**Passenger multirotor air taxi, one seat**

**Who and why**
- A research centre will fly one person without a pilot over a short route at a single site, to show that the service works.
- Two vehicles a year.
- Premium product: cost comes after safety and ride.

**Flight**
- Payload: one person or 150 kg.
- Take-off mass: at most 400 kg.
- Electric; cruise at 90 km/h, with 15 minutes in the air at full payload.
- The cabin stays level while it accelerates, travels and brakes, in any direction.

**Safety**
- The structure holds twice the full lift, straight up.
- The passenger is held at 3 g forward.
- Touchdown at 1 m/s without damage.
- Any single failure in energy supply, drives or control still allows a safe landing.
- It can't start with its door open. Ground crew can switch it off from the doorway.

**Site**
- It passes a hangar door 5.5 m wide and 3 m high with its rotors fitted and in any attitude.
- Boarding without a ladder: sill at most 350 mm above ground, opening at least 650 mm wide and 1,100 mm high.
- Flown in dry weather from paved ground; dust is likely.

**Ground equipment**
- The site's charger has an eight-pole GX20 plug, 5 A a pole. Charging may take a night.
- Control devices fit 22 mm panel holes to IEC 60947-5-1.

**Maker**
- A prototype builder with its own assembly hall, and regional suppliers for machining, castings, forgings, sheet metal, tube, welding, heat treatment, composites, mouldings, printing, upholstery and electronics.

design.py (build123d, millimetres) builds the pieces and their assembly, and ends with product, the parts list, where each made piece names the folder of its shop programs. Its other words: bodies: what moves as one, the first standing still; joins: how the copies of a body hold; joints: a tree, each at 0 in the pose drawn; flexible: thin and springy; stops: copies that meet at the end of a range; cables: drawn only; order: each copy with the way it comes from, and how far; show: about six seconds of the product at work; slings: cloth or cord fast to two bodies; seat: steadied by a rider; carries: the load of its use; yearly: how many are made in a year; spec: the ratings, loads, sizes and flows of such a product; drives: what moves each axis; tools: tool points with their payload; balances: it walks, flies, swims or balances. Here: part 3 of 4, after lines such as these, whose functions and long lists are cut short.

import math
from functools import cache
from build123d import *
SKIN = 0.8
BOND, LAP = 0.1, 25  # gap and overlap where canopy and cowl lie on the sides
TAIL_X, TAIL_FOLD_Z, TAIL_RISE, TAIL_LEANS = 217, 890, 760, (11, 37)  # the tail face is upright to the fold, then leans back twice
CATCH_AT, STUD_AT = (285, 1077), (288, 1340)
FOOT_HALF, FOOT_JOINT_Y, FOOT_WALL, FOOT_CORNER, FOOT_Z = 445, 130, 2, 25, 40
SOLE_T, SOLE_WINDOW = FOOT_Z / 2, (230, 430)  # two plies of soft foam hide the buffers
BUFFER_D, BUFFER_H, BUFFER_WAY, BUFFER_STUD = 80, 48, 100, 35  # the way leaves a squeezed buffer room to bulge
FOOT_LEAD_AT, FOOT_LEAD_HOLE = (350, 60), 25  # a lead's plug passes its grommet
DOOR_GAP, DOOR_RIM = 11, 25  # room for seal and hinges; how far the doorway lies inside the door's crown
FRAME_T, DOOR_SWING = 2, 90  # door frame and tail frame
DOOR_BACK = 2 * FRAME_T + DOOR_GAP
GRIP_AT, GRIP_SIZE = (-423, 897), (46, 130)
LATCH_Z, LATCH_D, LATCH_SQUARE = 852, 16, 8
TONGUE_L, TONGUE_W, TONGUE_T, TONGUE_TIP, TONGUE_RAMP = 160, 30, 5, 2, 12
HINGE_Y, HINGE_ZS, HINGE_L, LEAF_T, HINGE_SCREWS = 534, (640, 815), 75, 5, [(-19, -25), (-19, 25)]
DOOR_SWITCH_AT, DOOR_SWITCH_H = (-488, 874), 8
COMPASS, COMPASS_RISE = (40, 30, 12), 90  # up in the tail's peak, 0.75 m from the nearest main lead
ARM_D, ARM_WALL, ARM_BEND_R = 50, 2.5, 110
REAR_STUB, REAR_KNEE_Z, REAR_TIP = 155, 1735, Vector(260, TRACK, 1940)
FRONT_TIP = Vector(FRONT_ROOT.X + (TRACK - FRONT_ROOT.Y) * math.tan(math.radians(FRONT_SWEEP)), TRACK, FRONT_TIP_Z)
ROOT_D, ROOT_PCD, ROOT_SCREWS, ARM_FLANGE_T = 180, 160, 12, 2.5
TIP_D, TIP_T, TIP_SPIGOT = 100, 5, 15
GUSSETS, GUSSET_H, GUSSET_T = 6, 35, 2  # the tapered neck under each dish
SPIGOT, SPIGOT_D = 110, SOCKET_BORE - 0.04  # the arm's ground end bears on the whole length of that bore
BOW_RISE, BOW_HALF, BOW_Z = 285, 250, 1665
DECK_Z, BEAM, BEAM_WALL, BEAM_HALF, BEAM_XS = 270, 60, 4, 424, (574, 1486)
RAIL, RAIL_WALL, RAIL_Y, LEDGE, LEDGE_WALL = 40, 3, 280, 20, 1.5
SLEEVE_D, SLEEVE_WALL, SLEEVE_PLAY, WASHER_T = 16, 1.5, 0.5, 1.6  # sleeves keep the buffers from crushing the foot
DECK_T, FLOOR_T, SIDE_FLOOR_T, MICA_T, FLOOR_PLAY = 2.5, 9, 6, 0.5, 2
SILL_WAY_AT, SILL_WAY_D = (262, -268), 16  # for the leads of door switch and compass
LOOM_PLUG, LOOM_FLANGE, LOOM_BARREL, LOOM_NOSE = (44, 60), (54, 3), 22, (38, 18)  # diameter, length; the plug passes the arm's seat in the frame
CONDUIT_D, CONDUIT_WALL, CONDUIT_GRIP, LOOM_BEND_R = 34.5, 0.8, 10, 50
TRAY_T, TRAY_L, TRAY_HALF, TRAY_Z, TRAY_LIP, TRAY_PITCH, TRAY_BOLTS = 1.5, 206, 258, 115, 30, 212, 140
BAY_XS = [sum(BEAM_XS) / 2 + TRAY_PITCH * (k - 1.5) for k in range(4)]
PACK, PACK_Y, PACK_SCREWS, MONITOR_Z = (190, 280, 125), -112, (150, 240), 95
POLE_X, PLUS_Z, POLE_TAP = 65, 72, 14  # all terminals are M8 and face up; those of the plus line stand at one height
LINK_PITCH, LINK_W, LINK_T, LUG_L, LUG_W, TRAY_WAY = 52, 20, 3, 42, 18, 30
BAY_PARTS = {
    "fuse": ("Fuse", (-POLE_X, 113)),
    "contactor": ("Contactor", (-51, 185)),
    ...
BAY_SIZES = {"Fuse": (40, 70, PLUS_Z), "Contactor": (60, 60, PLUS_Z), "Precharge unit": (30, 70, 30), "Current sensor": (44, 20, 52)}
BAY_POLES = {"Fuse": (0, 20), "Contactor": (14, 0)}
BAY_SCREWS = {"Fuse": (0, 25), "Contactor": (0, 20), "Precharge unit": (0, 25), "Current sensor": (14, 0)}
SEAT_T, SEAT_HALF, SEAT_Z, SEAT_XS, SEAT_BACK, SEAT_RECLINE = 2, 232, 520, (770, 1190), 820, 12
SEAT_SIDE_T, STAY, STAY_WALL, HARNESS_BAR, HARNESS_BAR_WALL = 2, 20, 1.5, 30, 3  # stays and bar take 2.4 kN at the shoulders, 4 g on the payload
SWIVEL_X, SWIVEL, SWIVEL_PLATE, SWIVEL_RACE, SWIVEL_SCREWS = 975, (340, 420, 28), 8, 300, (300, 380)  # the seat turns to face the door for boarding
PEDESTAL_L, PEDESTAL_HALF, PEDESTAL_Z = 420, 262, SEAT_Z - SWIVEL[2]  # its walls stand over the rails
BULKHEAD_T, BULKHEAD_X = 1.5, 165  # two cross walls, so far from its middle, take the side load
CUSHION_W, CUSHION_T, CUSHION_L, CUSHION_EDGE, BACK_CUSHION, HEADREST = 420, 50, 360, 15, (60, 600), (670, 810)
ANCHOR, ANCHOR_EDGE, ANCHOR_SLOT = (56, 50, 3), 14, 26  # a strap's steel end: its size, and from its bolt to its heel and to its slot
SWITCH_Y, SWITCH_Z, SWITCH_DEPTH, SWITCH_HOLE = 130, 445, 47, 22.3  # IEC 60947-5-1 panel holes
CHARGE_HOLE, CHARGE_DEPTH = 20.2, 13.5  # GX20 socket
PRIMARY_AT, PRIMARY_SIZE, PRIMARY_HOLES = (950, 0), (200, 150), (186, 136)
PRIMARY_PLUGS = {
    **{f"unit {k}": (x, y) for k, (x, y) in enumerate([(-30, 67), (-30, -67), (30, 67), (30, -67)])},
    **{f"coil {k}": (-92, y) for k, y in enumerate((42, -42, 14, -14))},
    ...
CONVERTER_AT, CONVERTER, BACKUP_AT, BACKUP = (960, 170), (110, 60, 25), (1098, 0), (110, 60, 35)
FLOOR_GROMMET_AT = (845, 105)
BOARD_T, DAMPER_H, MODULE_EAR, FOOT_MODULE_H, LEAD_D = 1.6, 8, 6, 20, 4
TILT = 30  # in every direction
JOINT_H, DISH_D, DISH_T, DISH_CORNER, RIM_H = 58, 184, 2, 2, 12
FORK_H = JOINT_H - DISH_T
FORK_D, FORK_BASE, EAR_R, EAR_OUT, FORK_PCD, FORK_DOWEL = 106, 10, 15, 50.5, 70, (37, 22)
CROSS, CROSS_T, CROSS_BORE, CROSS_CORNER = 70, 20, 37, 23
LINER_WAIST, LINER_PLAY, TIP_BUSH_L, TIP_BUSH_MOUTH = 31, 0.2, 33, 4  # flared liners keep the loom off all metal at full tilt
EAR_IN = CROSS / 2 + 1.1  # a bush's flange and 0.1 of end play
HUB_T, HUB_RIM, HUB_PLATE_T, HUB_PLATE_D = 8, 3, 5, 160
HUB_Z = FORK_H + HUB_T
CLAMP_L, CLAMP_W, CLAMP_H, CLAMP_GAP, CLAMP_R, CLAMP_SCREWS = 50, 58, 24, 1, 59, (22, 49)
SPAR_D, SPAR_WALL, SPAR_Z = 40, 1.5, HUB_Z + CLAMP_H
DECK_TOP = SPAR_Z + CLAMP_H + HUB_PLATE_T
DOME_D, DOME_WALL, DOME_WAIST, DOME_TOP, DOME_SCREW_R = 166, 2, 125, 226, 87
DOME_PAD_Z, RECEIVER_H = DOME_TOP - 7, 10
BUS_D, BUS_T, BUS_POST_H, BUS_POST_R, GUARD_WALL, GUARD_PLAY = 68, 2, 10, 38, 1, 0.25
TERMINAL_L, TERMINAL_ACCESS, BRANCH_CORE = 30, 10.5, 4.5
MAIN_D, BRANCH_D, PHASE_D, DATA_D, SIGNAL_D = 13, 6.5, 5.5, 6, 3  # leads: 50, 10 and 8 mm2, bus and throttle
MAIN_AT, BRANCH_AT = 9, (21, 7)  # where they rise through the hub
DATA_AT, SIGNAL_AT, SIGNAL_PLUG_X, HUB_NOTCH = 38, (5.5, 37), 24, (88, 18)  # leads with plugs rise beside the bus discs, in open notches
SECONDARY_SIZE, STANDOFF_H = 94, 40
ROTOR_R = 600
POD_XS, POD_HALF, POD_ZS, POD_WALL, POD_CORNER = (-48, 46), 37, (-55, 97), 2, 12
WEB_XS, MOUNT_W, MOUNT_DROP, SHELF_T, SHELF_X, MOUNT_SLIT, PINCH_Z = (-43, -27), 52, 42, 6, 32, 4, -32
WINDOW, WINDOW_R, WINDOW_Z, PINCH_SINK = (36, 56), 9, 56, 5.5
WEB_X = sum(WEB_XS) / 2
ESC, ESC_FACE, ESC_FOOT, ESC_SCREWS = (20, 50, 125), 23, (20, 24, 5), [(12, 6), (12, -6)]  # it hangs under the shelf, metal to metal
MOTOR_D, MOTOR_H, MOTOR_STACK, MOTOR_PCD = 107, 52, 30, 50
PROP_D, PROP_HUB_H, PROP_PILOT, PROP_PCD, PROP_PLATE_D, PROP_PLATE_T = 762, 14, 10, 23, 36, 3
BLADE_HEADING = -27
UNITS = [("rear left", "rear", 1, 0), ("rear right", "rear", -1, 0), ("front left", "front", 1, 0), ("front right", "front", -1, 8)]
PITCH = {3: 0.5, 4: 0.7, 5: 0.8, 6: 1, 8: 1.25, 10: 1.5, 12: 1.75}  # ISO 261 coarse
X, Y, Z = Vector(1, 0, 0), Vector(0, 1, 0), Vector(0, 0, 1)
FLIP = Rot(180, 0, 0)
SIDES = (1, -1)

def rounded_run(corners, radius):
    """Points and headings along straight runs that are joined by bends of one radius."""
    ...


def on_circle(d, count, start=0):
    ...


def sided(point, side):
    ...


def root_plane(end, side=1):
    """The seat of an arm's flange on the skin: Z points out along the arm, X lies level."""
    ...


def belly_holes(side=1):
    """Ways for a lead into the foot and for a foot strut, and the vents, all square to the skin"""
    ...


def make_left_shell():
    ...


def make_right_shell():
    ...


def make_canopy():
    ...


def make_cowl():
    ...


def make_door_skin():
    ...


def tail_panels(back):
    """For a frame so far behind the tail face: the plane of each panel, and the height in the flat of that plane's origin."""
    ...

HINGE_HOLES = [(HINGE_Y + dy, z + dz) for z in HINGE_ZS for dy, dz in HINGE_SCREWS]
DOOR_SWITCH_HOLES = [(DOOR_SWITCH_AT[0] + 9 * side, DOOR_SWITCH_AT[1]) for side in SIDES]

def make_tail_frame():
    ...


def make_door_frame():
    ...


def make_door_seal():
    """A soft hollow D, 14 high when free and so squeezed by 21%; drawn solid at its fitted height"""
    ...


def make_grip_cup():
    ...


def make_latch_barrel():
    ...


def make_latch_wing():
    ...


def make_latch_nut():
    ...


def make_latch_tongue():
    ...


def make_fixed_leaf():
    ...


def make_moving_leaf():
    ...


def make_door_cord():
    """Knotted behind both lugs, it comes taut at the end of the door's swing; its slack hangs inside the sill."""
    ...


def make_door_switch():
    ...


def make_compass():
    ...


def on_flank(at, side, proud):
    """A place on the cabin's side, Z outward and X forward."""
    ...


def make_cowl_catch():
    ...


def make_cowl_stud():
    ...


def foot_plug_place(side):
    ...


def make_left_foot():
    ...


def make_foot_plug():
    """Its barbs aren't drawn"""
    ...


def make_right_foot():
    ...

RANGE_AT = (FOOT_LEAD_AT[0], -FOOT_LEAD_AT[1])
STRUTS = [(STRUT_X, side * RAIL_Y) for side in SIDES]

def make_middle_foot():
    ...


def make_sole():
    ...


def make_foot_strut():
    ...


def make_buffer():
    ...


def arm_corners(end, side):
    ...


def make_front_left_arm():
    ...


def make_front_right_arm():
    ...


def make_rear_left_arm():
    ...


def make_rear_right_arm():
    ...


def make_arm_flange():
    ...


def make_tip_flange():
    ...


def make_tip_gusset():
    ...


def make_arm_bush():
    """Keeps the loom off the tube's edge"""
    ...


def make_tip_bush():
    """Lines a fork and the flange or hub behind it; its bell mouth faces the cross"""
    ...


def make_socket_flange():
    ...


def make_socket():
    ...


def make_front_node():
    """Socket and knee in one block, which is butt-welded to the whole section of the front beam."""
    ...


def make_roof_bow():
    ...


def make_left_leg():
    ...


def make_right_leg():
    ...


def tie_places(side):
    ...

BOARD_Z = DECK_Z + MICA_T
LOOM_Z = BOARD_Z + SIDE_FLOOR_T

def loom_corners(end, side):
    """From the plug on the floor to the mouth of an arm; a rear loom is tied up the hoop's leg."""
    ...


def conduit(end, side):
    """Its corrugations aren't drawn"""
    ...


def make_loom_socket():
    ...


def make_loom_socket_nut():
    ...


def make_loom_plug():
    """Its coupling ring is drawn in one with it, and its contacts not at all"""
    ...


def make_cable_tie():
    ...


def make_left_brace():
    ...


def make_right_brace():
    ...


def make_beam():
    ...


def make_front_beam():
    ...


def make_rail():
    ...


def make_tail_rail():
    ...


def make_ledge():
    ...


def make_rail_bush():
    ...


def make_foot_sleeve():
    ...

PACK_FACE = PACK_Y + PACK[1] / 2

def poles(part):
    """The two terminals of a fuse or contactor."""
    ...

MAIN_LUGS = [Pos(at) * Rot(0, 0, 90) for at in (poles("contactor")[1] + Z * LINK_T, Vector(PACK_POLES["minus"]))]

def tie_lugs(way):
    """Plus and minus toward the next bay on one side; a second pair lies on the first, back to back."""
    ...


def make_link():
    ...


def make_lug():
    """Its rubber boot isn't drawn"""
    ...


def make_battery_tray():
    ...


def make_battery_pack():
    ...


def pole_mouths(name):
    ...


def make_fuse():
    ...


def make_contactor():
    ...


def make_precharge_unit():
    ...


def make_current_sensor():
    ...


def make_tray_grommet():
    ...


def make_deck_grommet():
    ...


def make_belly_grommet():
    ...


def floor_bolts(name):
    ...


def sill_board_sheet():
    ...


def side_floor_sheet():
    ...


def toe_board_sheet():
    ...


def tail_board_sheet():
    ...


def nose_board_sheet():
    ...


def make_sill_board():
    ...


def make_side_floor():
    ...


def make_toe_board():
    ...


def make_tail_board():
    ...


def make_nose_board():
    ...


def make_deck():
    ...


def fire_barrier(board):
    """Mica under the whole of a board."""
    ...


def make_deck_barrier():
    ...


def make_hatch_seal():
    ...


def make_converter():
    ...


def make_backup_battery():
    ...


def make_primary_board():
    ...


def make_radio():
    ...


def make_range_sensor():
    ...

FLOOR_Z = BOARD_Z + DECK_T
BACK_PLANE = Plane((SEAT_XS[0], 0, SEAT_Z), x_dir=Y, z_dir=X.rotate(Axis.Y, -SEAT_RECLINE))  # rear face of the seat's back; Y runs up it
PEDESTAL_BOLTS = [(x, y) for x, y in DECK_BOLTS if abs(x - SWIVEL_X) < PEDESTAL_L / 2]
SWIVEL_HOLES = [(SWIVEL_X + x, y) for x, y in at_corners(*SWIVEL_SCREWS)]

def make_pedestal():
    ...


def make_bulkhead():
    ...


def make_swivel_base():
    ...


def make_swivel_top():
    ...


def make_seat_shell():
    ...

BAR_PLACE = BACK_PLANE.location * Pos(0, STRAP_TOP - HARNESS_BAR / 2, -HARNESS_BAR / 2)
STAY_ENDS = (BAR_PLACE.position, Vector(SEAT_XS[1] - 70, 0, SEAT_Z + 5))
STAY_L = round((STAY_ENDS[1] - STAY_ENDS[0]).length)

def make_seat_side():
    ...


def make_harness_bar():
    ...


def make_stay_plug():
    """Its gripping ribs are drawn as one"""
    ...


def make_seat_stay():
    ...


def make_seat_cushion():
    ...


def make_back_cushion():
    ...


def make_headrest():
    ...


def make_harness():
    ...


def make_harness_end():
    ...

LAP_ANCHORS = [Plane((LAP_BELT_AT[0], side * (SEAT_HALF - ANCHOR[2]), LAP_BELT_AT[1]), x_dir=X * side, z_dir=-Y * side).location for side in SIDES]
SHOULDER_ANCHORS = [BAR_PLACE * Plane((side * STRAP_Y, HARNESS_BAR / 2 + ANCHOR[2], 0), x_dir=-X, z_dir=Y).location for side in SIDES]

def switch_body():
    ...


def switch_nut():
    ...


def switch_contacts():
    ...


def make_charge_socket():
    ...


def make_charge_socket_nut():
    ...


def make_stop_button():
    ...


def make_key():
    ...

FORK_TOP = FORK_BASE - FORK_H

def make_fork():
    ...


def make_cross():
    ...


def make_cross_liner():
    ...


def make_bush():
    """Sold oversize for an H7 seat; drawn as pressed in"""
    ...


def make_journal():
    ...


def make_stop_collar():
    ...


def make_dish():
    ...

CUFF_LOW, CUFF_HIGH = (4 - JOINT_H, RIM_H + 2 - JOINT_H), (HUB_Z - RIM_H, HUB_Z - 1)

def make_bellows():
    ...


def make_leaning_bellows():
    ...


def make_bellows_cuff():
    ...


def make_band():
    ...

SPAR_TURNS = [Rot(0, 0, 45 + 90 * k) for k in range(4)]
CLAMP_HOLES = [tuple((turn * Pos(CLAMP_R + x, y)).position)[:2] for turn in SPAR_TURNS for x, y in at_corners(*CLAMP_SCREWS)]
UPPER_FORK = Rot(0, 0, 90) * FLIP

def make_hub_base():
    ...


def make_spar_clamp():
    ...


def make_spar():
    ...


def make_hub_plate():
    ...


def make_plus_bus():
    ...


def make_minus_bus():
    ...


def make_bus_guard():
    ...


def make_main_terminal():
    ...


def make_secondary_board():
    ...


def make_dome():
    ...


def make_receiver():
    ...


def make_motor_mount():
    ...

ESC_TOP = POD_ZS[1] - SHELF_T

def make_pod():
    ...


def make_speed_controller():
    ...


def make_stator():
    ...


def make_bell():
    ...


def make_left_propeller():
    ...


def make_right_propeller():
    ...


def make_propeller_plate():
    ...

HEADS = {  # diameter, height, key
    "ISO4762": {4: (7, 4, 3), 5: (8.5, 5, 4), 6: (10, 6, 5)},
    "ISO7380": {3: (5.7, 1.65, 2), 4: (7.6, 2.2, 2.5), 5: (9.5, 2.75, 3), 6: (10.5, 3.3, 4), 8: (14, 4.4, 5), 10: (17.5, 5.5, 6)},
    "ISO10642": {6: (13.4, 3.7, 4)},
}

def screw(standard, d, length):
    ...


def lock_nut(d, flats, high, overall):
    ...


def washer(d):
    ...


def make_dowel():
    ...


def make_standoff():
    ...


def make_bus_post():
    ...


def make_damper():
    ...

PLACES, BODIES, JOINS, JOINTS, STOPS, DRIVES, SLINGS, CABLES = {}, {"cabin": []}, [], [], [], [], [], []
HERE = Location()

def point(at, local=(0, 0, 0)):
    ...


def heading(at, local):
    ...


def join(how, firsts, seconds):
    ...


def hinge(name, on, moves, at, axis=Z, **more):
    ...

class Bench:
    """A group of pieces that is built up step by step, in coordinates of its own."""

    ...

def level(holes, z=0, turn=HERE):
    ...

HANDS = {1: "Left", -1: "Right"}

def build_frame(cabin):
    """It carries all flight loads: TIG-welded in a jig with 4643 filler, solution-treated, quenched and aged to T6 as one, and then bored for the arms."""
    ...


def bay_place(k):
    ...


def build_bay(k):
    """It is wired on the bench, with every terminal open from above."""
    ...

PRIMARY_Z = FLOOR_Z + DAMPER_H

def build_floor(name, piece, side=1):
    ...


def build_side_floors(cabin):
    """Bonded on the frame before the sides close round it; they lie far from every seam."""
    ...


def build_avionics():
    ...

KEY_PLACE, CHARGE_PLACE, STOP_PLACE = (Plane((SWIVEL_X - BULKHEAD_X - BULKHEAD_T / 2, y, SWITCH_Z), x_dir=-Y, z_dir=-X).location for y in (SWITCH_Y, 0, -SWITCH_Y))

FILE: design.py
def build_pedestal():
    stand = Bench("pedestal")
    stand.fit("Bulkhead", [Pos(SWIVEL_X + side * BULKHEAD_X) for side in SIDES], -Z, weld=stand.fit("Pedestal"))
    stand.fit("Charge socket", CHARGE_PLACE * Pos(0, 0, -BULKHEAD_T), [X * 60, -Z * 300])
    stand.fasten("Charge socket nut", [CHARGE_PLACE])
    for at, name, knob in ((KEY_PLACE, "Key switch", "Key"), (STOP_PLACE, "Stop switch", "Stop button")):
        from_below = [heading(at, -Z) * 60, -Z * 300]
        stand.put(stand.lay(name, at) + stand.lay(knob, at, knob.lower()), heading(at, Z))
        stand.fit(f"{name} nut", at * Pos(0, 0, -BULKHEAD_T) * FLIP, from_below)
        stand.fit(f"{name} contacts", at, from_below)
    hinge("key", "cabin", "key", KEY_PLACE, -Z, range=[0, 90], holds_by=["Key switch-1", "Key-1"])
    hinge("stop button", "cabin", "stop button", STOP_PLACE, -Z, type="slide", range=[0, 5], holds_by=["Stop switch-1", "Stop button-1"])
    swivel = stand.lay("Swivel base", Pos(SWIVEL_X, 0, PEDESTAL_Z)) + stand.lay("Swivel top", Pos(SWIVEL_X, 0, SEAT_Z) * FLIP, "seat")
    stand.put(swivel)
    stand.fasten("Button screw M8x10", level(SWIVEL_HOLES, PEDESTAL_Z - SEAT_T, FLIP), 300)
    hinge("seat", "cabin", "seat", Pos(SWIVEL_X, 0, SEAT_Z), range=[0, 180], holds_by=swivel)
    return stand


def build_seat():
    seat = Bench("seat", "seat")
    shell = seat.fit("Seat shell")
    bar, ends = seat.fit("Harness bar", BAR_PLACE, -BACK_PLANE.z_dir, weld=shell), []
    for side in SIDES:
        cheek = seat.fit("Seat side", Pos(0, side * (SEAT_HALF + SEAT_SIDE_T / 2)), Y * side, weld=shell + bar)
        start = STAY_ENDS[0] + Y * side * (SEAT_HALF + SEAT_SIDE_T + STAY / 2)
        foot = Plane(start, x_dir=Y, z_dir=STAY_ENDS[1] - STAY_ENDS[0]).location
        stay = seat.fit("Seat stay", foot, Y * side, weld=cheek)
        ends += [(at, stay) for at in (foot * FLIP, foot * Pos(0, 0, STAY_L))]
    for at, stay in ends:
        seat.fit("Stay plug", at, heading(at, Z), 30, press=stay)
    for piece, (up, _) in (("Back cushion", BACK_CUSHION), ("Headrest", HEADREST)):
        seat.fit(piece, BACK_PLANE.location * Pos(0, up, SEAT_T + CUSHION_T / 2), BACK_PLANE.z_dir, glue=shell)
    seat.put(seat.lay("Harness") + seat.lay("Harness end", LAP_ANCHORS + SHOULDER_ANCHORS), BACK_PLANE.z_dir)
    for anchors, length, grip in ((LAP_ANCHORS, 20, SEAT_SIDE_T), (SHOULDER_ANCHORS, 50, HARNESS_BAR)):
        seat.fasten(f"Button screw M10x{length}", anchors)
        seat.fasten("Lock nut M10", [at * Pos(0, 0, -ANCHOR[2] - grip) * FLIP for at in anchors])
    return seat


def by_door(lift):
    """Lifted off its place and carried out through the doorway, as it is for service."""
    return [Z * lift, -X * 1700]


def build_inside(cabin):
    for k in range(len(UNITS)):
        cabin.take(build_bay(k), by_door(550))
    for floor in (build_floor("Nose", "Nose board"), build_avionics(), build_floor("Tail", "Tail board")):
        cabin.take(floor, by_door(450))
    board_bolts = floor_bolts("Tail") + floor_bolts("Nose")
    cabin.fit("Hatch seal", Pos(0, 0, BOARD_Z), by_door(450), press=["Deck-1"])
    cabin.fit("Washer M8", level(board_bolts, BOARD_Z + FLOOR_T), by_door(450))
    cabin.fit("Button screw M8x30", level(board_bolts, BOARD_Z + FLOOR_T + WASHER_T), by_door(450))
    cabin.take(build_pedestal(), by_door(350))
    cabin.fit("Button screw M8x20", [Pos(*at, FLOOR_Z + SEAT_T * (at in PEDESTAL_BOLTS)) for at in floor_bolts("Deck")], by_door(450))
    cabin.take(build_seat(), by_door(30))
    cabin.fit("Button screw M8x10", level(SWIVEL_HOLES, SEAT_Z + SEAT_T), [Z * 25, X * 450, Z * 1500], body="seat")
    # The seat cushion lies on hook-and-loop tape, and lifts off the screws under it
    cabin.fit("Seat cushion", Pos(SEAT_XS[1] - 5, 0, SEAT_Z + SEAT_T + CUSHION_T / 2) * Rot(0, 0, 90), [X * 450, Z * 1500], body="seat", glue=["Seat shell-1"])


def from_nose(y, z):
    """The way to the inside of the tail frame while the canopy is still off: over the seat and under the roof bow."""
    return [X * 60, Vector(0, -y, BOW_Z - 185 - z), X * 2200]


COMPASS_PLACE = tail_panels(0)[2][0].location * Pos(0, COMPASS_RISE)


def build_skin(cabin):
    """Seam, cowl and tail frame are TIG stitch welds; the cabin is painted before anything else goes into it."""
    left = cabin.fit("Left shell", come=Y, travel=900)
    shells = left + cabin.fit("Right shell", come=-Y, travel=900, weld=left)
    cowl = cabin.fit("Cowl", come=Z.rotate(Axis.Y, -30), travel=1000, weld=shells)
    cabin.fit("Tail frame", come=-X, travel=600, weld=shells + cowl)
    cabin.take(build_floor("Sill", "Sill board"), [Z * 820, X * 2200])
    cabin.take(build_floor("Toe", "Toe board"), Z, 900)
    join("glue", ["Sill barrier-1"], ["Beam-1", "Tail rail-1", "Tail rail-2"])
    join("glue", ["Toe barrier-1"], ["Front beam-1"])
    for side, shell in zip(SIDES, shells):
        cabin.fit("Cowl catch", on_flank(CATCH_AT, side, 0), Y * side, glue=[shell])
        cabin.fit("Cowl stud", on_flank(STUD_AT, side, SKIN + BOND), Y * side, glue=cowl)
        way, _ = belly_holes(side)[0]
        cabin.fit("Belly grommet", way.location, way.z_dir, 30, snap=[shell])
    switch = Plane((TAIL_X, *DOOR_SWITCH_AT), x_dir=Y, z_dir=X).location
    cabin.fit("Door switch", switch, from_nose(*DOOR_SWITCH_AT))
    cabin.fit("Button screw M3x10", [switch * Pos(y - DOOR_SWITCH_AT[0], 0, DOOR_SWITCH_H) for y, _ in DOOR_SWITCH_HOLES], from_nose(*DOOR_SWITCH_AT))
    cabin.fit("Compass", COMPASS_PLACE, [X * 200, *from_nose(0, COMPASS_PLACE.position.Z)[1:]], glue=["Tail frame-1"])


FOOT_FLOOR_Z = FOOT_Z + FOOT_WALL


def build_foot(cabin):
    cabin.fit("Foot strut", level(STRUTS, BUFFER_H + FOOT_WALL), -Z)
    cabin.fit("Washer M8", level(STRUTS, DECK_Z), by_door(450))
    cabin.fit("Button screw M8x20", level(STRUTS, DECK_Z + WASHER_T), by_door(450))
    foot = Bench("foot")
    middle = foot.fit("Middle foot")
    foot.fit("Radio", Pos(FOOT_LEAD_AT[0] + 25, FOOT_LEAD_AT[1], FOOT_FLOOR_Z), glue=middle)  # both on foam tape
    foot.fit("Range sensor", Pos(*RANGE_AT, FOOT_FLOOR_Z), glue=middle)
    ends = [copy for side, hand in HANDS.items() for copy in foot.fit(f"{hand} foot", come=Y * side, glue=middle)]
    for side, end in zip(SIDES, ends):
        foot.fit("Foot plug", foot_plug_place(side), -X, 30, snap=[end])
    foot.fit("Sole", come=-Z, glue=foot.fit("Sole", Pos(0, 0, SOLE_T), -Z, glue=middle + ends))
    cabin.take(foot, -Z)
    cabin.fit("Foot sleeve", level(STRUTS, BUFFER_H), -Z)
    cabin.fasten("Buffer", level(STRUTS, BUFFER_H, FLIP))


def build_door(cabin):
    door = Bench("door", "door")
    pivots = [Pos(TAIL_X - DOOR_BACK / 2, HINGE_Y, z) for z in HINGE_ZS]
    latch = Plane((TAIL_X - DOOR_BACK, GRIP_AT[0], LATCH_Z), x_dir=-Y, z_dir=-X).location
    frame = door.fit("Door frame")
    door.fit("Door skin", come=-X, weld=frame)
    door.fit("Grip cup", come=-X, glue=frame)
    door.fit("Door seal", come=X, glue=frame)
    barrel, wing = door.lay("Latch barrel", latch), door.lay("Latch wing", latch, "latch")
    door.put(barrel + wing, -X)
    door.fit("Latch nut", latch * Pos(0, 0, -FRAME_T) * FLIP, X)
    for pivot in pivots:
        door.put(door.lay("Moving leaf", pivot) + door.lay("Fixed leaf", pivot, "cabin"), X)
    door.fasten("Button screw M4x6", [Plane((TAIL_X - DOOR_BACK, *at), z_dir=-X).location for at in HINGE_HOLES], 20)
    cabin.take(door, -X)
    cabin.fit("Button screw M4x6", [Plane((TAIL_X, *at), z_dir=X).location for at in HINGE_HOLES], from_nose(HINGE_Y, sum(HINGE_ZS) / 2))
    tongue, inside = latch * Pos(0, 0, -DOOR_BACK - TONGUE_T), from_nose(GRIP_AT[0], LATCH_Z)
    for piece, at in (("Latch tongue", tongue), ("Washer M6", tongue * FLIP), ("Button screw M6x10", tongue * Pos(0, 0, -WASHER_T) * FLIP)):
        cabin.fit(piece, at, inside, body="latch")
    SLINGS.append([*cabin.fit("Door cord", come="tied", tie=["Tail frame-1"]), "cabin", "door"])
    hinge("door", "cabin", "door", pivots[0], -Z, range=[0, DOOR_SWING], after={"latch": 90}, holds_by="hand")
    hinge("latch", "door", "latch", latch, -Z, range=[0, 90], holds_by=barrel + wing)
    STOPS.append({"joint": "door", "at": 0, "between": ["Door seal-1", "Tail frame-1"]})


def joint_place(end, side):
    return Pos(sided(FRONT_TIP if end == "front" else REAR_TIP, side) + Z * JOINT_H)


def build_arm(cabin, name, end, side):
    """Flanges and gussets are TIG-welded on. The socket takes the bending, and the screws take torsion and pull. Unplugged, the arm comes off with its loom."""
    weldment, root = Bench(f"{name} arm"), root_plane(end, side)
    tube = weldment.fit(f"{name.capitalize()} arm", root.location)
    weldment.fit("Arm flange", root.location, -root.z_dir, weld=tube)
    seat = joint_place(end, side) * Pos(0, 0, -JOINT_H)
    tip = weldment.fit("Tip flange", seat, weld=tube)
    for k in range(GUSSETS):
        at = seat * Pos(0, 0, -TIP_T) * Rot(0, 0, 360 * (k + 0.5) / GUSSETS)
        weldment.fit("Tip gusset", at, heading(at, X), 50, weld=tube + tip)
    weldment.fit("Arm bush", root.offset(-SPIGOT).location * FLIP, -root.z_dir, glue=tube)
    cabin.take(weldment, root.z_dir)
    for at in level(on_circle(ROOT_PCD, ROOT_SCREWS), ARM_FLANGE_T):
        cabin.fasten("Root screw", [root.location * at])
    way = [Z * 330, Vector(0, -side * 100), X * 900, Z * 1500] if end == "rear" else [Z * 1500]
    plug = cabin.fit("Loom plug", Pos(loom_corners(end, side)[0] - Z * (LOOM_PLUG[1] - CONDUIT_GRIP)), way)
    sleeve = cabin.fit(f"{name.capitalize()} conduit", come="opened", glue=plug)  # potted into the plug's back
    if end == "rear":
        cabin.fit("Cable tie", tie_places(side), "tied", tie=[f"{HANDS[side]} leg-1", *sleeve])


def build_fork(name, body, at):
    bench = Bench(name, body, at)
    fork = bench.fit("Fork")
    collar = bench.fit("Stop collar", glue=fork)
    bench.fit("Dowel", Pos(*FORK_DOWEL, -FORK_H - 7), -Z, press=fork)
    bench.fit("Tip bush", Pos(0, 0, FORK_TOP), glue=fork)
    for side in SIDES:
        bench.fit("Bush", Plane((0, side * EAR_IN, 0), z_dir=-Y * side).location, [-Y * side * 20, Z * 60], press=fork)
    return bench, collar


ROTOR_PLACES = [turn * Pos(ROTOR_R, 0, SPAR_Z) for turn in SPAR_TURNS]


def build_rotor(unit, name, k, spar):
    body, hand, spin = f"{name} rotor {k + 1}", SIDES[k % 2], Rot(0, 0, BLADE_HEADING - 45 - 90 * k)
    drive = Bench(f"{name} drive {k + 1}", unit.body, unit.at * ROTOR_PLACES[k])
    mount, base = drive.fit("Motor mount", clamp=spar), Pos(0, 0, POD_ZS[1])
    motor = drive.lay("Motor stator", base) + drive.lay("Motor bell", base * spin, body)
    drive.put(motor)
    drive.fasten("Cap screw M5x16", level(on_circle(MOTOR_PCD, 4, 45), ESC_TOP, FLIP), 150)
    drive.fit("Speed controller", come=-Z)  # on thermal paste; its leads are plugged in the open, before the pod goes on
    drive.fasten("Cap screw M4x10", level(ESC_SCREWS, ESC_TOP - ESC_FOOT[2], FLIP), 150)
    hub = base * spin * Pos(0, 0, MOTOR_H + PROP_HUB_H)
    drive.fit(f"{HANDS[hand]} propeller", hub * Pos(0, 0, -PROP_HUB_H / 2), body=body)
    drive.fit("Propeller plate", hub, body=body)
    drive.fasten("Cap screw M4x25", [hub * at for at in level(on_circle(PROP_PCD, 4, 45), PROP_PLATE_T)], body=body)
    drive.fasten("Cap screw M5x40", [Plane((WEB_X, MOUNT_W / 2 - PINCH_SINK, PINCH_Z), z_dir=Y).location])
    unit.take(drive, heading(ROTOR_PLACES[k], X))
    unit.fit("Pod", ROTOR_PLACES[k], -Z, 200)
    unit.fasten("Button screw M4x20", [ROTOR_PLACES[k] * Plane((WEB_X, side * POD_HALF, 0), z_dir=Y * side).location for side in SIDES])
    hinge(body, unit.body, body, drive.at * base, Z * hand)
    DRIVES.append({"joint": body, "by": motor, "rated": 11, "peak": 14, "speed": 36000})  # 0.12 N m an ampere; 6000 rpm under load


SECONDARY_Z = DECK_TOP + STANDOFF_H + DAMPER_H
BUS_ZS = [DECK_TOP + BUS_POST_H + k * (BUS_POST_H + BUS_T) for k in range(2)]


def build_hub(unit, name):
    pillars = on_circle(2 * CLAMP_R, 4, 45)
    base = unit.fit("Hub base")
    unit.fasten("Countersunk screw M6x20", level(on_circle(FORK_PCD, 6, 30), HUB_Z))
    unit.fit("Dowel", level(pillars, FORK_H), press=base)
    clamps = [turn * Pos(CLAMP_R, 0, SPAR_Z) for turn in SPAR_TURNS]
    lower, spars, upper = unit.fit("Spar clamp", clamps), unit.fit("Spar", [turn * Pos(0, 0, SPAR_Z) for turn in SPAR_TURNS]), unit.fit("Spar clamp", [at * FLIP for at in clamps])
    unit.fit("Hub plate", Pos(0, 0, DECK_TOP - HUB_PLATE_T))
    unit.fasten("Cap screw M5x60", level(CLAMP_HOLES, DECK_TOP))
    for k, spar in enumerate(spars):
        join("clamp", [lower[k], upper[k]], [spar])
        build_rotor(unit, name, k, [spar])
    for piece, pole, z in zip(("Plus bus", "Minus bus"), (-1, 1), BUS_ZS):
        unit.fasten("Bus post", level(on_circle(2 * BUS_POST_R, 2), z - BUS_POST_H))
        bus = Bench(f"{name} {piece.lower()}", unit.body, unit.at * Pos(0, 0, z))
        disc = bus.fit(piece)
        bus.fit("Main terminal", Pos(pole * MAIN_AT, 0), -Z)
        bus.fasten("Button screw M6x10", [Pos(pole * MAIN_AT, 0, BUS_T)])
        if pole < 0:
            bus.fit("Bus guard", Pos(0, 0, BUS_T), glue=disc)
        unit.take(bus)
    unit.fasten("Button screw M4x8", level(on_circle(2 * BUS_POST_R, 2), BUS_ZS[1] + BUS_T))
    unit.fasten("Standoff", level(pillars, DECK_TOP))
    unit.fasten("Damper", level(pillars, DECK_TOP + STANDOFF_H))
    unit.fit("Secondary board", Pos(0, 0, SECONDARY_Z))
    unit.fasten("Button screw M3x6", level(pillars, SECONDARY_Z + BOARD_T))
    cap = Bench(f"{name} cap", unit.body, unit.at)
    cap.fit("Receiver", Pos(0, 0, DOME_PAD_Z), -Z, glue=cap.fit("Dome"))
    unit.take(cap)
    unit.fasten("Button screw M3x8", level(on_circle(2 * DOME_SCREW_R, 4), HUB_Z + 3), 200)
    return base

def build_unit(cabin, name, end, side, pitch):
    """The joint's first axis lies across the cabin; the second runs fore and aft through the cross."""
    centre, cross_body, unit_body = joint_place(end, side), f"{name} cross", f"{name} unit"
    unit = Bench(unit_body, unit_body, centre * Rot(0, pitch, 0))
    lower, lower_collar = build_fork(f"{name} lower fork", "cabin", centre)
    upper, upper_collar = build_fork(f"{name} upper fork", unit_body, unit.at * UPPER_FORK)
    unit.steps += upper.steps
    unit.fit("Cross liner", come=-Z, body=cross_body, glue=unit.fit("Cross", come=-Z, body=cross_body))
    unit.fasten("Journal", [Plane(X * side * CROSS / 2, z_dir=X * side).location for side in SIDES], body=cross_body)
    unit.take(lower, -Z)
    unit.fasten("Journal", [Plane(Y * side * CROSS / 2, z_dir=Y * side).location for side in SIDES], body=cross_body)
    cuff = unit.fit("Bellows cuff", Pos(0, 0, CUFF_HIGH[0]), -Z, press=build_hub(unit, name))
    boot = unit.fit("Leaning bellows" if pitch else "Bellows", Rot(0, -pitch, 0), -Z, body="cabin", sew=cuff)
    unit.fit("Band", Pos(0, 0, sum(CUFF_HIGH) / 2), "opened", clamp=cuff)
    cabin.fit("Dish", centre * Pos(0, 0, -JOINT_H))
    cabin.take(unit)
    for at in level(on_circle(FORK_PCD, 6), -JOINT_H - TIP_T, FLIP):
        cabin.fasten("Cap screw M6x16", [centre * at])
    cabin.fit("Band", centre * Pos(0, 0, sum(CUFF_LOW) / 2), "opened", clamp=boot)
    SLINGS.append([*boot, "cabin", unit_body])
    # Both axes are free: unequal thrust of the four rotors sets them in flight, and parked, the unit leans on its collar.
    hinge(f"{name} pitch", "cabin", cross_body, centre, Y, range=[-TILT - pitch, TILT - pitch], holds_by="load")
    roll = round(math.degrees(math.acos(math.cos(math.radians(TILT)) / math.cos(math.radians(pitch)))), 1)
    hinge(f"{name} roll", cross_body, unit_body, unit.at, X, range=[-roll, roll], holds_by="load")
    for way in SIDES:
        STOPS.extend({"joint": f"{name} {axis}", "at": at, "between": upper_collar + lower_collar} for axis, at in (("pitch", way * TILT - pitch), ("roll", way * roll)))


def build_taxi():
    cabin = Bench("taxi")
    for stage in (build_frame, build_side_floors, build_skin, build_foot, build_inside, build_door):
        stage(cabin)
    for name, end, side, _ in UNITS:
        build_arm(cabin, name, end, side)
    cabin.fit("Canopy", come=X + Z, travel=1200, glue=["Left shell-1", "Right shell-1"])  # epoxy
    for unit in UNITS:
        build_unit(cabin, *unit)
    return cabin.steps


ORDER = build_taxi()

# ================================================================ wiring

RED, BLACK, GREY = "#b01818 rubber", "black rubber", "grey rubber"


def through_bends(corners, radius):
    """A rounded run with a further point at every 25 degrees of a bend, or less."""
    run = rounded_run([Vector(corner) for corner in corners], radius)
    points = run[:1]
    for (a, before), (_, after) in zip(run[1:-1:2], run[2::2]):
        inward, angle = (after - before * before.dot(after)).normalized(), before.get_angle(after)
        steps = math.ceil(angle / 25)
        for turn in (math.radians(angle * k / steps) for k in range(steps + 1)):
            points.append((a + (before * math.sin(turn) + inward * (1 - math.cos(turn))) * radius, before * math.cos(turn) + inward * math.sin(turn)))
    return points + run[-1:]


def lead_run(corners, d):
    return through_bends(corners, 3.2 * d)


def lead(d, finish, *legs):
    """A cable; each leg is a body, the coordinates it is given in, and its run. Its keyed plugs aren't drawn"""
    CABLES.append({"d": d, "finish": finish, "through": [[body, list(point(at, p)), list(heading(at, way))] for body, at, run in legs for p, way in run]})


def cable(d, finish, corners, body="cabin", at=HERE):
    lead(d, finish, (body, at, lead_run(corners, d)))


def from_plug(name, rise):
    """Straight up from one of the primary board's plugs."""
    at = Vector(*PRIMARY_AT, PRIMARY_Z + BOARD_T) + Vector(PRIMARY_PLUGS[name])
    return [at, at + Z * rise]


UNDER_FLOOR_Z, UNDER_RAIL_Z, OUTBOARD_Y = DECK_Z - 18, DECK_Z - BEAM - 10, RAIL_Y + 45


def through_floor(side, at, rise):
    """Down one of the deck's grommets, from so high above the board."""
    return [Vector(FLOOR_GROMMET_AT[0] + at[0], side * FLOOR_GROMMET_AT[1] + at[1], z) for z in (PRIMARY_Z + BOARD_T + rise, UNDER_FLOOR_Z)]


SLOTS = on_circle(24, 11)  # the thin leads' places in a grommet


def from_lug(lug, *reaches):
    return [point(lug, (LUG_L + reach, 0, MAIN_D / 2)) for reach in (0, *reaches)]


def alongside(run, u, v):
    """One lead of a loom that follows the run without twisting, and ends at (u, v) beside it."""
    out, last, points = X, run[-1][1], []
    for p, way in run[::-1]:
        out, last = out - (last + way) * (out.dot(way) / (1 + last.dot(way))), way
        points.append((p + out * u + way.cross(out) * v, way))
    return points[::-1]


def wire_arm(k, name, end, side, pitch):
    """Plus, minus and data run under the floor to the loom's socket, and from its plug through the arm and the joint's centre into the hub."""
    centre, bay, corners = joint_place(end, side), bay_place(k), loom_corners(end, side)
    axis = through_bends(corners, LOOM_BEND_R)[:-1] + through_bends(arm_corners(end, side), ARM_BEND_R)
    for d, finish, lug, (u, v), top in [
            (MAIN_D, RED, MAIN_LUGS[0], (-6.7, -1), [(-MAIN_AT, 0, BUS_ZS[0] - TERMINAL_L)]),
            (MAIN_D, BLACK, MAIN_LUGS[1], (6.7, -1), [(MAIN_AT, 0, BUS_ZS[1] - TERMINAL_L)]),
            (DATA_D, GREY, None, (0, 9.5), [(0, DATA_AT, BUS_ZS[0] - 2), (0, DATA_AT, SECONDARY_Z)])]:
        if lug:
            turn = min(OUTBOARD_Y, TRAY_HALF + 10 + abs(point(bay * lug).X - corners[0].X) / 2)
            start = from_lug(bay * lug, turn - lug.position.Y - LUG_L)
        else:  # out through the gap between two trays
            gap = (BAY_XS[k] + BAY_XS[k + side]) / 2
            start = [*from_plug(f"unit {k}", 70), *through_floor(side, (3.2 if end == "front" else -3.2, 0), 70)]
            start += [Vector(gap, side * y, z) for y, z in ((140, UNDER_FLOOR_Z), (175, UNDER_FLOOR_Z), (235, UNDER_RAIL_Z + 18), (OUTBOARD_Y, UNDER_RAIL_Z + 18))]
        cable(d, finish, [*start, *(Vector(corners[0].X - v, corners[0].Y + side * u, z) for z in (UNDER_RAIL_Z + 10, LOOM_Z - LOOM_BARREL))])
        lead(d, finish, ("cabin", HERE, alongside(axis, u, v) + [(point(centre, (u, v, FORK_TOP)), Z)]), (f"{name} cross", centre * Rot(0, pitch / 2, 0), [((u, v, 0), Z)]),
             (f"{name} unit", centre * Rot(0, pitch, 0), [(p, Z) for p in ((u, v, -FORK_TOP), (u, v, TIP_BUSH_L - FORK_TOP - 8), *top)]))


def wire_unit(name, end, side, pitch):
    body, hub = f"{name} unit", joint_place(end, side) * Rot(0, pitch, 0)
    cable(SIGNAL_D, GREY, [(0, 0, SECONDARY_Z + BOARD_T), (0, 0, DOME_PAD_Z - RECEIVER_H)], body, hub)
    for turn, rotor in zip(SPAR_TURNS, ROTOR_PLACES):
        for finish, y, top in ((RED, -BRANCH_AT[1], BUS_ZS[0]), (BLACK, BRANCH_AT[1], BUS_ZS[1])):
            cable(BRANCH_D, finish, [(BRANCH_AT[0], y, top), (BRANCH_AT[0], y, SPAR_Z), (ROTOR_R + ESC_FACE, y, SPAR_Z)], body, hub * turn)
        along = [point(turn, (r, 0, SPAR_Z + 10)) for r in (26, ROTOR_R + ESC_FACE)]
        i, j = (math.copysign(1, v) for v in (along[0].X, along[0].Y))
        rise = [(i * x, j * SIGNAL_AT[1], z) for x, z in ((SIGNAL_PLUG_X, SECONDARY_Z), (SIGNAL_PLUG_X, SECONDARY_Z - 20), (SIGNAL_AT[0], BUS_ZS[0]), (SIGNAL_AT[0], SPAR_Z + 20))]
        cable(SIGNAL_D, GREY, rise + along, body, hub)
        low, high, loop = POD_ZS[1] - 33, POD_ZS[1] + 4, -MOTOR_D / 2 - 18
        for y in (-7, 0, 7):
            cable(PHASE_D, BLACK, [(ESC_FACE, y, low), (loop, y, low), (loop, y, high), (-math.sqrt((MOTOR_D / 2 - 1.5) ** 2 - y * y), y, high)], body, hub * rotor)


def wire_bay(k):
    bay, side, under_floor = bay_place(k), UNITS[k][2], UNDER_FLOOR_Z - TRAY_Z - TRAY_T
    tops = {part: Vector(*at, BAY_SIZES[name][2]) for part, (name, at) in BAY_PARTS.items()}
    if k + 1 < len(UNITS):  # the tie to the next bay, between the two packs
        for lug, finish in zip(tie_lugs(side), (RED, BLACK)):
            here, there = (from_lug(at * lug, TRAY_PITCH / 2 - side * lug.position.X - LUG_L) for at in (bay, bay_place(k + 1)))
            cable(MAIN_D, finish, here + there[::-1])
    for y, pole, layers in ((0, poles("fuse")[1], 1), (25, poles("contactor")[1], 2)):  # precharge, across the contactor
        start, end = tops["precharge"] + Y * y, pole + Z * (layers * LINK_T + HEADS["ISO7380"][8][1])
        cable(2, RED, [start, (start.X, start.Y, MONITOR_Z + 10), (end.X, end.Y, MONITOR_Z + 10), end], at=bay)
    for start, x in ((tops["precharge"] - Y * 25, 16), (tops["sensor"], 30)):
        cable(SIGNAL_D, GREY, [start, (start.X, start.Y, MONITOR_Z), (x, PACK_FACE + 30, MONITOR_Z), (x, PACK_FACE + 5, MONITOR_Z)], at=bay)

    def to_monitor(x):
        return [point(bay, (x, PACK_FACE + y, z)) for y, z in ((20, under_floor), (20, MONITOR_Z), (5, MONITOR_Z))]

    rise, coil = 30 + 12 * (k // 2), tops["contactor"] + Vector(-8, 22)
    cable(LEAD_D, GREY, [*from_plug(f"coil {k}", rise), *through_floor(side, SLOTS[k // 2], rise), point(bay, (coil.X, coil.Y, under_floor)), point(bay, coil)])
    cable(LEAD_D, GREY, [*from_plug(f"pack {k}", rise + 24), *through_floor(side, SLOTS[5 + k // 2], rise + 24), *to_monitor(-10)])
    cup = point(CHARGE_PLACE, (-4 * side, 8 * (k // 2) - 4, -BULKHEAD_T - CHARGE_DEPTH))
    cable(LEAD_D, RED, [cup, cup + X * (25 + 8 * (k // 2)), *through_floor(side, SLOTS[9 + k // 2], 100), *to_monitor(6)])
    if UNITS[k][1] == "rear":
        inlet, outlet = (Vector(CONVERTER_AT[0] + way * CONVERTER[0] / 2, side * (CONVERTER_AT[1] - 20), FLOOR_Z + 14) for way in (-1, 1))
        cable(LEAD_D, RED, [inlet, inlet - X * 30, *through_floor(side, SLOTS[2], 14), *to_monitor(-26)])
        plug = from_plug(f"supply {k}", 36)
        cable(LEAD_D, RED, [*plug, Vector(plug[0].X, outlet.Y, plug[1].Z), Vector(plug[0].X, outlet.Y, outlet.Z), outlet])


def to_tail(name, slot, rise):
    """From the primary board over the rear bay and under the rear beam."""
    down = through_floor(1, SLOTS[slot], rise)
    return [*from_plug(name, rise), *down, *(Vector(BEAM_XS[0] + x, down[1].Y, z) for x, z in ((42, UNDER_FLOOR_Z), (42, UNDER_RAIL_Z), (-BEAM, UNDER_RAIL_Z)))]


def up_the_tail(n, count):
    """Through the sill board and up the right rim of the tail frame, where clips hold it."""
    lower, middle, upper = (plane for plane, _ in tail_panels(0))
    rim = [(lower, 340, -540), (lower, 450, -400), (lower, 522, -190), (lower, 522, DOOR_SWITCH_AT[1] - TAIL_FOLD_Z), (middle, 465, 260), (middle, 400, 570), (upper, 300, 0)]
    way = [Vector(SILL_WAY_AT[0], SILL_WAY_AT[1] + 4 * n - 2, z) for z in (DECK_Z - 14, DECK_Z + 30)]
    return way + [panel.from_local_coords((out, up, -5 - 4 * n)) for panel, out, up in rim[:count]]


def wire_cabin():
    plug = from_plug("supply 2", 50)
    cable(LEAD_D, RED, [*plug, (*BACKUP_AT, plug[1].Z), (*BACKUP_AT, FLOOR_Z + BACKUP[2])])
    for at, name in ((KEY_PLACE, "key"), (STOP_PLACE, "stop")):
        cable(LEAD_D, GREY, [*from_plug(name, 130), *(point(at, (0, 0, -SWITCH_DEPTH - back)) for back in (40, 0))])
    cable(SIGNAL_D, GREY, [*to_tail("door", 7, 90), *up_the_tail(0, 4), (TAIL_X + 5, DOOR_SWITCH_AT[0] - 15, DOOR_SWITCH_AT[1])])
    cable(SIGNAL_D, GREY, [*to_tail("compass", 8, 84), *up_the_tail(1, 7), *(point(COMPASS_PLACE, (x, 0, -COMPASS[2] / 2)) for x in (100, COMPASS[0] / 2))])
    for slot, name, (x, y) in ((3, "radio", FOOT_LEAD_AT), (4, "range", RANGE_AT)):
        cable(LEAD_D, GREY, [*to_tail(name, slot, 26 * slot), (x, y, UNDER_RAIL_Z), (x, y, FOOT_FLOOR_Z + FOOT_MODULE_H)])
    for k, unit in enumerate(UNITS):
        wire_bay(k)
        wire_arm(k, *unit)
        wire_unit(*unit)


wire_cabin()

# ================================================================ pieces and product

AL, AL_HARD, AL_SHEET, STEEL = "aluminium 6061-T6", "aluminium 7075-T6", "aluminium 5052-H32", "alloy steel 42CrMo4"
GLOSS_BLACK, WHITE, ANODISED, BARE = "#0d0d0f paint", "#f2f2f4 paint", "#141416 anodised", "aluminium"
BLACK_PLASTIC, CARBON, UPHOLSTERY, MICA = "#121214 plastic", "#4a4c52 plastic", "#34363a plastic", "#b8ad94 plastic"
MOTOR = "brushless outrunner motor 107 x 52, stator 97 x 30, 80 rpm/V, 100 V, 6.5 kW continuous, 120 A peak"
BOOT = "bellows boot 184 x 206 x 120, five folds, coated fabric"
CHARGE_SOCKET = "round 8-pole panel socket M20 x 1 for a GX20 plug, 250 V 5 A"
KEY_SWITCH, STOP_SWITCH = "key selector switch 22 mm, 2 positions, 24 V 3 A", "emergency stop button 22 mm, latching, normally closed, 24 V 3 A"
DOOR_HINGE, LATCH = "butt hinge 75 x 55 x 5, stainless, tapped M4", "quarter-turn latch 16 mm with a 65 mm lever on a long stem, and detent"
SEAT_SWIVEL = "seat swivel, 300 mm ball race, with its own lock at 0 and 180 degrees"
HARNESS = "four-point harness, 45 mm webbing, with rotary buckle and sewn-in steel end plates"
LOOM_CONNECTOR = "round bulkhead connector M44, keyed, with a screwed coupling ring, two contacts of 500 A peak and seven for signals"
STANDARDS = {"Button": "ISO7380", "Cap": "ISO4762", "Countersunk": "ISO10642"}
MADE = {
    (AL_SHEET, GLOSS_BLACK): ["Left shell", "Right shell", "Tail frame"],
    (AL_SHEET, WHITE): ["Canopy", "Door frame", "Door skin"],
    (AL_SHEET, "#24272c paint"): ["Cowl"],
    ("PA12", "white plastic"): ["Grip cup", "Arm bush", "Tip bush", "Cross liner", "Bus guard"],
    ("stainless steel 304", "stainless steel"): ["Latch tongue"],
    ("PA12", BLACK_PLASTIC): ["Left foot", "Middle foot", "Right foot", "Dome", "Pod"],
    ("foam", BLACK_PLASTIC): ["Sole"],
    (AL_HARD, "#c8cacc anodised"): ["Foot strut"],
    (AL, BARE): ["Beam", "Front beam", "Rail", "Tail rail", "Ledge", "Left leg", "Right leg", "Roof bow", "Front node", "Left brace", "Right brace", "Socket", "Socket flange",
                 "Deck", "Harness bar", "Seat stay", "Hub plate", "Rail bush", "Foot sleeve", "Propeller plate"],
    (AL_SHEET, BARE): ["Battery tray", "Seat shell", "Seat side", "Pedestal", "Bulkhead"],
    ("plywood", "dark grey paint"): ["Sill board", "Side floor", "Toe board", "Tail board", "Nose board"],
    ("FR4", "green plastic"): ["Primary board", "Secondary board"],
    ("foam", UPHOLSTERY): ["Seat cushion", "Back cushion", "Headrest"],
    (STEEL, GLOSS_BLACK): ["Front left arm", "Front right arm", "Rear left arm", "Rear right arm", "Arm flange", "Tip flange", "Tip gusset"],
    (AL_SHEET, ANODISED): ["Dish"],
    (AL_HARD, ANODISED): ["Fork"],
    (STEEL, "blackened steel"): ["Cross"],
    ("TPU", BLACK): ["Stop collar"],
    (AL, ANODISED): ["Hub base", "Spar clamp", "Spar", "Motor mount"],
    ("copper", "copper"): ["Plus bus", "Minus bus", "Link"],
}


def bought(name, material, finish, grams, threads=()):
    return {"bought": name, "material": material, "finish": finish, "grams": grams, **({"threads": threads} if threads else {})}


def tapped(d, mouths, depth, pitch=None):
    return [{"male": False, "d": d, "pitch": pitch or PITCH[d], "from": list(at.position), "to": list(point(at, -Z * depth))} for at in mouths]


def stud(d, length, pitch=None, top=0):
    return [{"male": True, "d": d, "pitch": pitch or PITCH[d], "from": [0, 0, top], "to": [0, 0, top - length]}]


def bay_threads(name):
    dx, dy = BAY_SCREWS[name]
    return tapped(4, level([(dx, dy), (-dx, -dy)], 0, FLIP), 9) + (tapped(8, pole_mouths(name), POLE_TAP) if name in BAY_POLES else [])


def leaf_threads(side):
    return tapped(4, [Plane((side * DOOR_GAP / 2, *at), z_dir=X * side).location for at in HINGE_SCREWS], LEAF_T)


def copies(name, piece):
    return [place * piece for place in PLACES[name]]


def flight(seconds, turns, pitch, roll):
    move = {drive["joint"]: 360 * turns for drive in DRIVES}
    for name, end, side, drawn in UNITS:
        move |= {f"{name} pitch": pitch[side < 0] - drawn, f"{name} roll": roll[end == "rear"]}
    return {"move": move, "seconds": seconds, "steady": True}


if __name__ == "__main__":
    assembly = Compound(children=[
        *copies("Left shell", make_left_shell()),  # Left shell
        *copies("Right shell", make_right_shell()),  # Right shell
        *copies("Canopy", make_canopy()),  # Canopy
        *copies("Cowl", make_cowl()),  # Cowl
        *copies("Tail frame", make_tail_frame()),  # Tail frame
        *copies("Door frame", make_door_frame()),  # Door frame
        *copies("Door skin", make_door_skin()),  # Door skin
        *copies("Grip cup", make_grip_cup()),  # Grip cup
        *copies("Latch tongue", make_latch_tongue()),  # Latch tongue
        *copies("Left foot", make_left_foot()),  # Left foot
        *copies("Middle foot", make_middle_foot()),  # Middle foot
        *copies("Right foot", make_right_foot()),  # Right foot
        *copies("Sole", make_sole()),  # Sole
        *copies("Foot strut", make_foot_strut()),  # Foot strut
        *copies("Beam", make_beam()),  # Beam
        *copies("Front beam", make_front_beam()),  # Front beam
        *copies("Rail", make_rail()),  # Rail
        *copies("Tail rail", make_tail_rail()),  # Tail rail
        *copies("Ledge", make_ledge()),  # Ledge
        *copies("Left leg", make_left_leg()),  # Left leg
        *copies("Right leg", make_right_leg()),  # Right leg
        *copies("Roof bow", make_roof_bow()),  # Roof bow
        *copies("Left brace", make_left_brace()),  # Left brace
        *copies("Right brace", make_right_brace()),  # Right brace
        *copies("Socket", make_socket()),  # Socket
        *copies("Front node", make_front_node()),  # Front node
        *copies("Socket flange", make_socket_flange()),  # Socket flange
        *copies("Battery tray", make_battery_tray()),  # Battery tray
        *copies("Deck", make_deck()),  # Deck
        *copies("Sill board", make_sill_board()),  # Sill board
        *copies("Side floor", make_side_floor()),  # Side floor
        *copies("Toe board", make_toe_board()),  # Toe board
        *copies("Tail board", make_tail_board()),  # Tail board
        *copies("Nose board", make_nose_board()),  # Nose board
        *copies("Primary board", make_primary_board()),  # Primary board
        *copies("Seat shell", make_seat_shell()),  # Seat shell
        *copies("Seat side", make_seat_side()),  # Seat side
        *copies("Harness bar", make_harness_bar()),  # Harness bar
        *copies("Seat stay", make_seat_stay()),  # Seat stay
        *copies("Pedestal", make_pedestal()),  # Pedestal
        *copies("Bulkhead", make_bulkhead()),  # Bulkhead
        *copies("Seat cushion", make_seat_cushion()),  # Seat cushion
        *copies("Back cushion", make_back_cushion()),  # Back cushion
        *copies("Headrest", make_headrest()),  # Headrest
        *copies("Front left arm", make_front_left_arm()),  # Front left arm
        *copies("Front right arm", make_front_right_arm()),  # Front right arm
        *copies("Rear left arm", make_rear_left_arm()),  # Rear left arm
        *copies("Rear right arm", make_rear_right_arm()),  # Rear right arm
        *copies("Arm flange", make_arm_flange()),  # Arm flange
        *copies("Tip flange", make_tip_flange()),  # Tip flange
        *copies("Tip gusset", make_tip_gusset()),  # Tip gusset
        *copies("Dish", make_dish()),  # Dish
        *copies("Fork", make_fork()),  # Fork
        *copies("Cross", make_cross()),  # Cross
        *copies("Cross liner", make_cross_liner()),  # Cross liner
        *copies("Stop collar", make_stop_collar()),  # Stop collar
        *copies("Hub base", make_hub_base()),  # Hub base
        *copies("Spar clamp", make_spar_clamp()),  # Spar clamp
        *copies("Spar", make_spar()),  # Spar
        *copies("Hub plate", make_hub_plate()),  # Hub plate
        *copies("Plus bus", make_plus_bus()),  # Plus bus
        *copies("Minus bus", make_minus_bus()),  # Minus bus
        *copies("Link", make_link()),  # Link
        *copies("Secondary board", make_secondary_board()),  # Secondary board
        *copies("Dome", make_dome()),  # Dome
        *copies("Rail bush", make_rail_bush()),  # Rail bush
        *copies("Foot sleeve", make_foot_sleeve()),  # Foot sleeve
        *copies("Arm bush", make_arm_bush()),  # Arm bush
        *copies("Tip bush", make_tip_bush()),  # Tip bush
        *copies("Bus guard", make_bus_guard()),  # Bus guard
        *copies("Motor mount", make_motor_mount()),  # Motor mount
        *copies("Pod", make_pod()),  # Pod
        *copies("Propeller plate", make_propeller_plate()),  # Propeller plate
        *copies("Motor stator", make_stator()),  # Motor stator
        *copies("Motor bell", make_bell()),  # Motor bell
        *copies("Left propeller", make_left_propeller()),  # Left propeller
        *copies("Right propeller", make_right_propeller()),  # Right propeller
        *copies("Speed controller", make_speed_controller()),  # Speed controller
        *copies("Receiver", make_receiver()),  # Receiver
        *copies("Compass", make_compass()),  # Compass
        *copies("Bellows", make_bellows()),  # Bellows
        *copies("Leaning bellows", make_leaning_bellows()),  # Leaning bellows
        *copies("Bellows cuff", make_bellows_cuff()),  # Bellows cuff
        *copies("Band", make_band()),  # Band
        *copies("Bush", make_bush()),  # Bush
        *copies("Journal", make_journal()),  # Journal
        *copies("Battery pack", make_battery_pack()),  # Battery pack
        *copies("Fuse", make_fuse()),  # Fuse
        *copies("Contactor", make_contactor()),  # Contactor
        *copies("Precharge unit", make_precharge_unit()),  # Precharge unit
        *copies("Current sensor", make_current_sensor()),  # Current sensor
        *copies("Converter", make_converter()),  # Converter
        *copies("Backup battery", make_backup_battery()),  # Backup battery
        *copies("Radio", make_radio()),  # Radio
        *copies("Range sensor", make_range_sensor()),  # Range sensor
        *copies("Sill barrier", fire_barrier(sill_board_sheet())),  # Sill barrier
        *copies("Side barrier", fire_barrier(side_floor_sheet())),  # Side barrier
        *copies("Toe barrier", fire_barrier(toe_board_sheet())),  # Toe barrier
        *copies("Tail barrier", fire_barrier(tail_board_sheet())),  # Tail barrier
        *copies("Deck barrier", make_deck_barrier()),  # Deck barrier
        *copies("Nose barrier", fire_barrier(nose_board_sheet())),  # Nose barrier
        *copies("Main terminal", make_main_terminal()),  # Main terminal
        *copies("Lug", make_lug()),  # Lug
        *copies("Loom socket", make_loom_socket()),  # Loom socket
        *copies("Loom socket nut", make_loom_socket_nut()),  # Loom socket nut
        *copies("Loom plug", make_loom_plug()),  # Loom plug
        *copies("Front left conduit", conduit("front", 1)),  # Front left conduit
        *copies("Front right conduit", conduit("front", -1)),  # Front right conduit
        *copies("Rear left conduit", conduit("rear", 1)),  # Rear left conduit
        *copies("Rear right conduit", conduit("rear", -1)),  # Rear right conduit
        *copies("Charge socket", make_charge_socket()),  # Charge socket
        *copies("Charge socket nut", make_charge_socket_nut()),  # Charge socket nut
        *copies("Cable tie", make_cable_tie()),  # Cable tie
        *copies("Door cord", make_door_cord()),  # Door cord
        *copies("Belly grommet", make_belly_grommet()),  # Belly grommet
        *copies("Tray grommet", make_tray_grommet()),  # Tray grommet
        *copies("Deck grommet", make_deck_grommet()),  # Deck grommet
        *copies("Swivel base", make_swivel_base()),  # Swivel base
        *copies("Swivel top", make_swivel_top()),  # Swivel top
        *copies("Harness", make_harness()),  # Harness
        *copies("Harness end", make_harness_end()),  # Harness end
        *copies("Key switch", switch_body()),  # Key switch
        *copies("Key switch nut", switch_nut()),  # Key switch nut
        *copies("Key switch contacts", switch_contacts()),  # Key switch contacts
        *copies("Key", make_key()),  # Key
        *copies("Stop switch", switch_body()),  # Stop switch
        *copies("Stop switch nut", switch_nut()),  # Stop switch nut
        *copies("Stop switch contacts", switch_contacts()),  # Stop switch contacts
        *copies("Stop button", make_stop_button()),  # Stop button
        *copies("Door seal", make_door_seal()),  # Door seal
        *copies("Hatch seal", make_hatch_seal()),  # Hatch seal
        *copies("Fixed leaf", make_fixed_leaf()),  # Fixed leaf
        *copies("Moving leaf", make_moving_leaf()),  # Moving leaf
        *copies("Latch barrel", make_latch_barrel()),  # Latch barrel
        *copies("Latch wing", make_latch_wing()),  # Latch wing
        *copies("Latch nut", make_latch_nut()),  # Latch nut
        *copies("Door switch", make_door_switch()),  # Door switch
        *copies("Cowl catch", make_cowl_catch()),  # Cowl catch
        *copies("Cowl stud", make_cowl_stud()),  # Cowl stud
        *copies("Standoff", make_standoff()),  # Standoff
        *copies("Bus post", make_bus_post()),  # Bus post
        *copies("Damper", make_damper()),  # Damper
        *copies("Buffer", make_buffer()),  # Buffer
        *copies("Foot plug", make_foot_plug()),  # Foot plug
        *copies("Stay plug", make_stay_plug()),  # Stay plug
        *copies("Washer M6", washer(6)),  # Washer M6
        *copies("Washer M8", washer(8)),  # Washer M8
        *copies("Dowel", make_dowel()),  # Dowel
        *copies("Lock nut M10", lock_nut(10, 16, 8.4, 11.4)),  # Lock nut M10
        *copies("Root screw", screw("ISO7380", 6, 10)),  # Root screw
        *copies("Button screw M3x6", screw("ISO7380", 3, 6)),  # Button screw M3x6
        *copies("Button screw M3x8", screw("ISO7380", 3, 8)),  # Button screw M3x8
        *copies("Button screw M3x10", screw("ISO7380", 3, 10)),  # Button screw M3x10
        *copies("Button screw M4x6", screw("ISO7380", 4, 6)),  # Button screw M4x6
        *copies("Button screw M4x8", screw("ISO7380", 4, 8)),  # Button screw M4x8
        *copies("Button screw M4x20", screw("ISO7380", 4, 20)),  # Button screw M4x20
        *copies("Button screw M6x10", screw("ISO7380", 6, 10)),  # Button screw M6x10
        *copies("Button screw M8x10", screw("ISO7380", 8, 10)),  # Button screw M8x10
        *copies("Button screw M8x16", screw("ISO7380", 8, 16)),  # Button screw M8x16
        *copies("Button screw M8x20", screw("ISO7380", 8, 20)),  # Button screw M8x20
        *copies("Button screw M8x30", screw("ISO7380", 8, 30)),  # Button screw M8x30
        *copies("Button screw M10x20", screw("ISO7380", 10, 20)),  # Button screw M10x20
        *copies("Button screw M10x50", screw("ISO7380", 10, 50)),  # Button screw M10x50
        *copies("Cap screw M4x10", screw("ISO4762", 4, 10)),  # Cap screw M4x10
        *copies("Cap screw M4x25", screw("ISO4762", 4, 25)),  # Cap screw M4x25
        *copies("Cap screw M5x16", screw("ISO4762", 5, 16)),  # Cap screw M5x16
        *copies("Cap screw M5x40", screw("ISO4762", 5, 40)),  # Cap screw M5x40
        *copies("Cap screw M5x60", screw("ISO4762", 5, 60)),  # Cap screw M5x60
        *copies("Cap screw M6x16", screw("ISO4762", 6, 16)),  # Cap screw M6x16
        *copies("Countersunk screw M6x20", screw("ISO10642", 6, 20)),  # Countersunk screw M6x20
    ])

PAYLOAD_KG, UNIT_THRUST = 150, 1300

product = {
    "name": "Single-seat air taxi with four tilting quadrotor units",
    "yearly": 2,  # a research centre's demonstrator
    "pieces": {
        **{name: {"folder": name.lower().replace(" ", "_"), "material": material, "finish": finish} for (material, finish), names in MADE.items() for name in names},
        "Motor stator": bought(MOTOR, "aluminium", ANODISED, 900, tapped(5, level(on_circle(MOTOR_PCD, 4, 45), 0, FLIP), 11)),
        "Motor bell": bought(MOTOR, "aluminium", ANODISED, 480, tapped(4, level(on_circle(PROP_PCD, 4, 45), MOTOR_H), 10)),
        "Left propeller": bought("carbon propeller 30 x 10.5 in, anticlockwise", "carbon fibre", CARBON, 150),
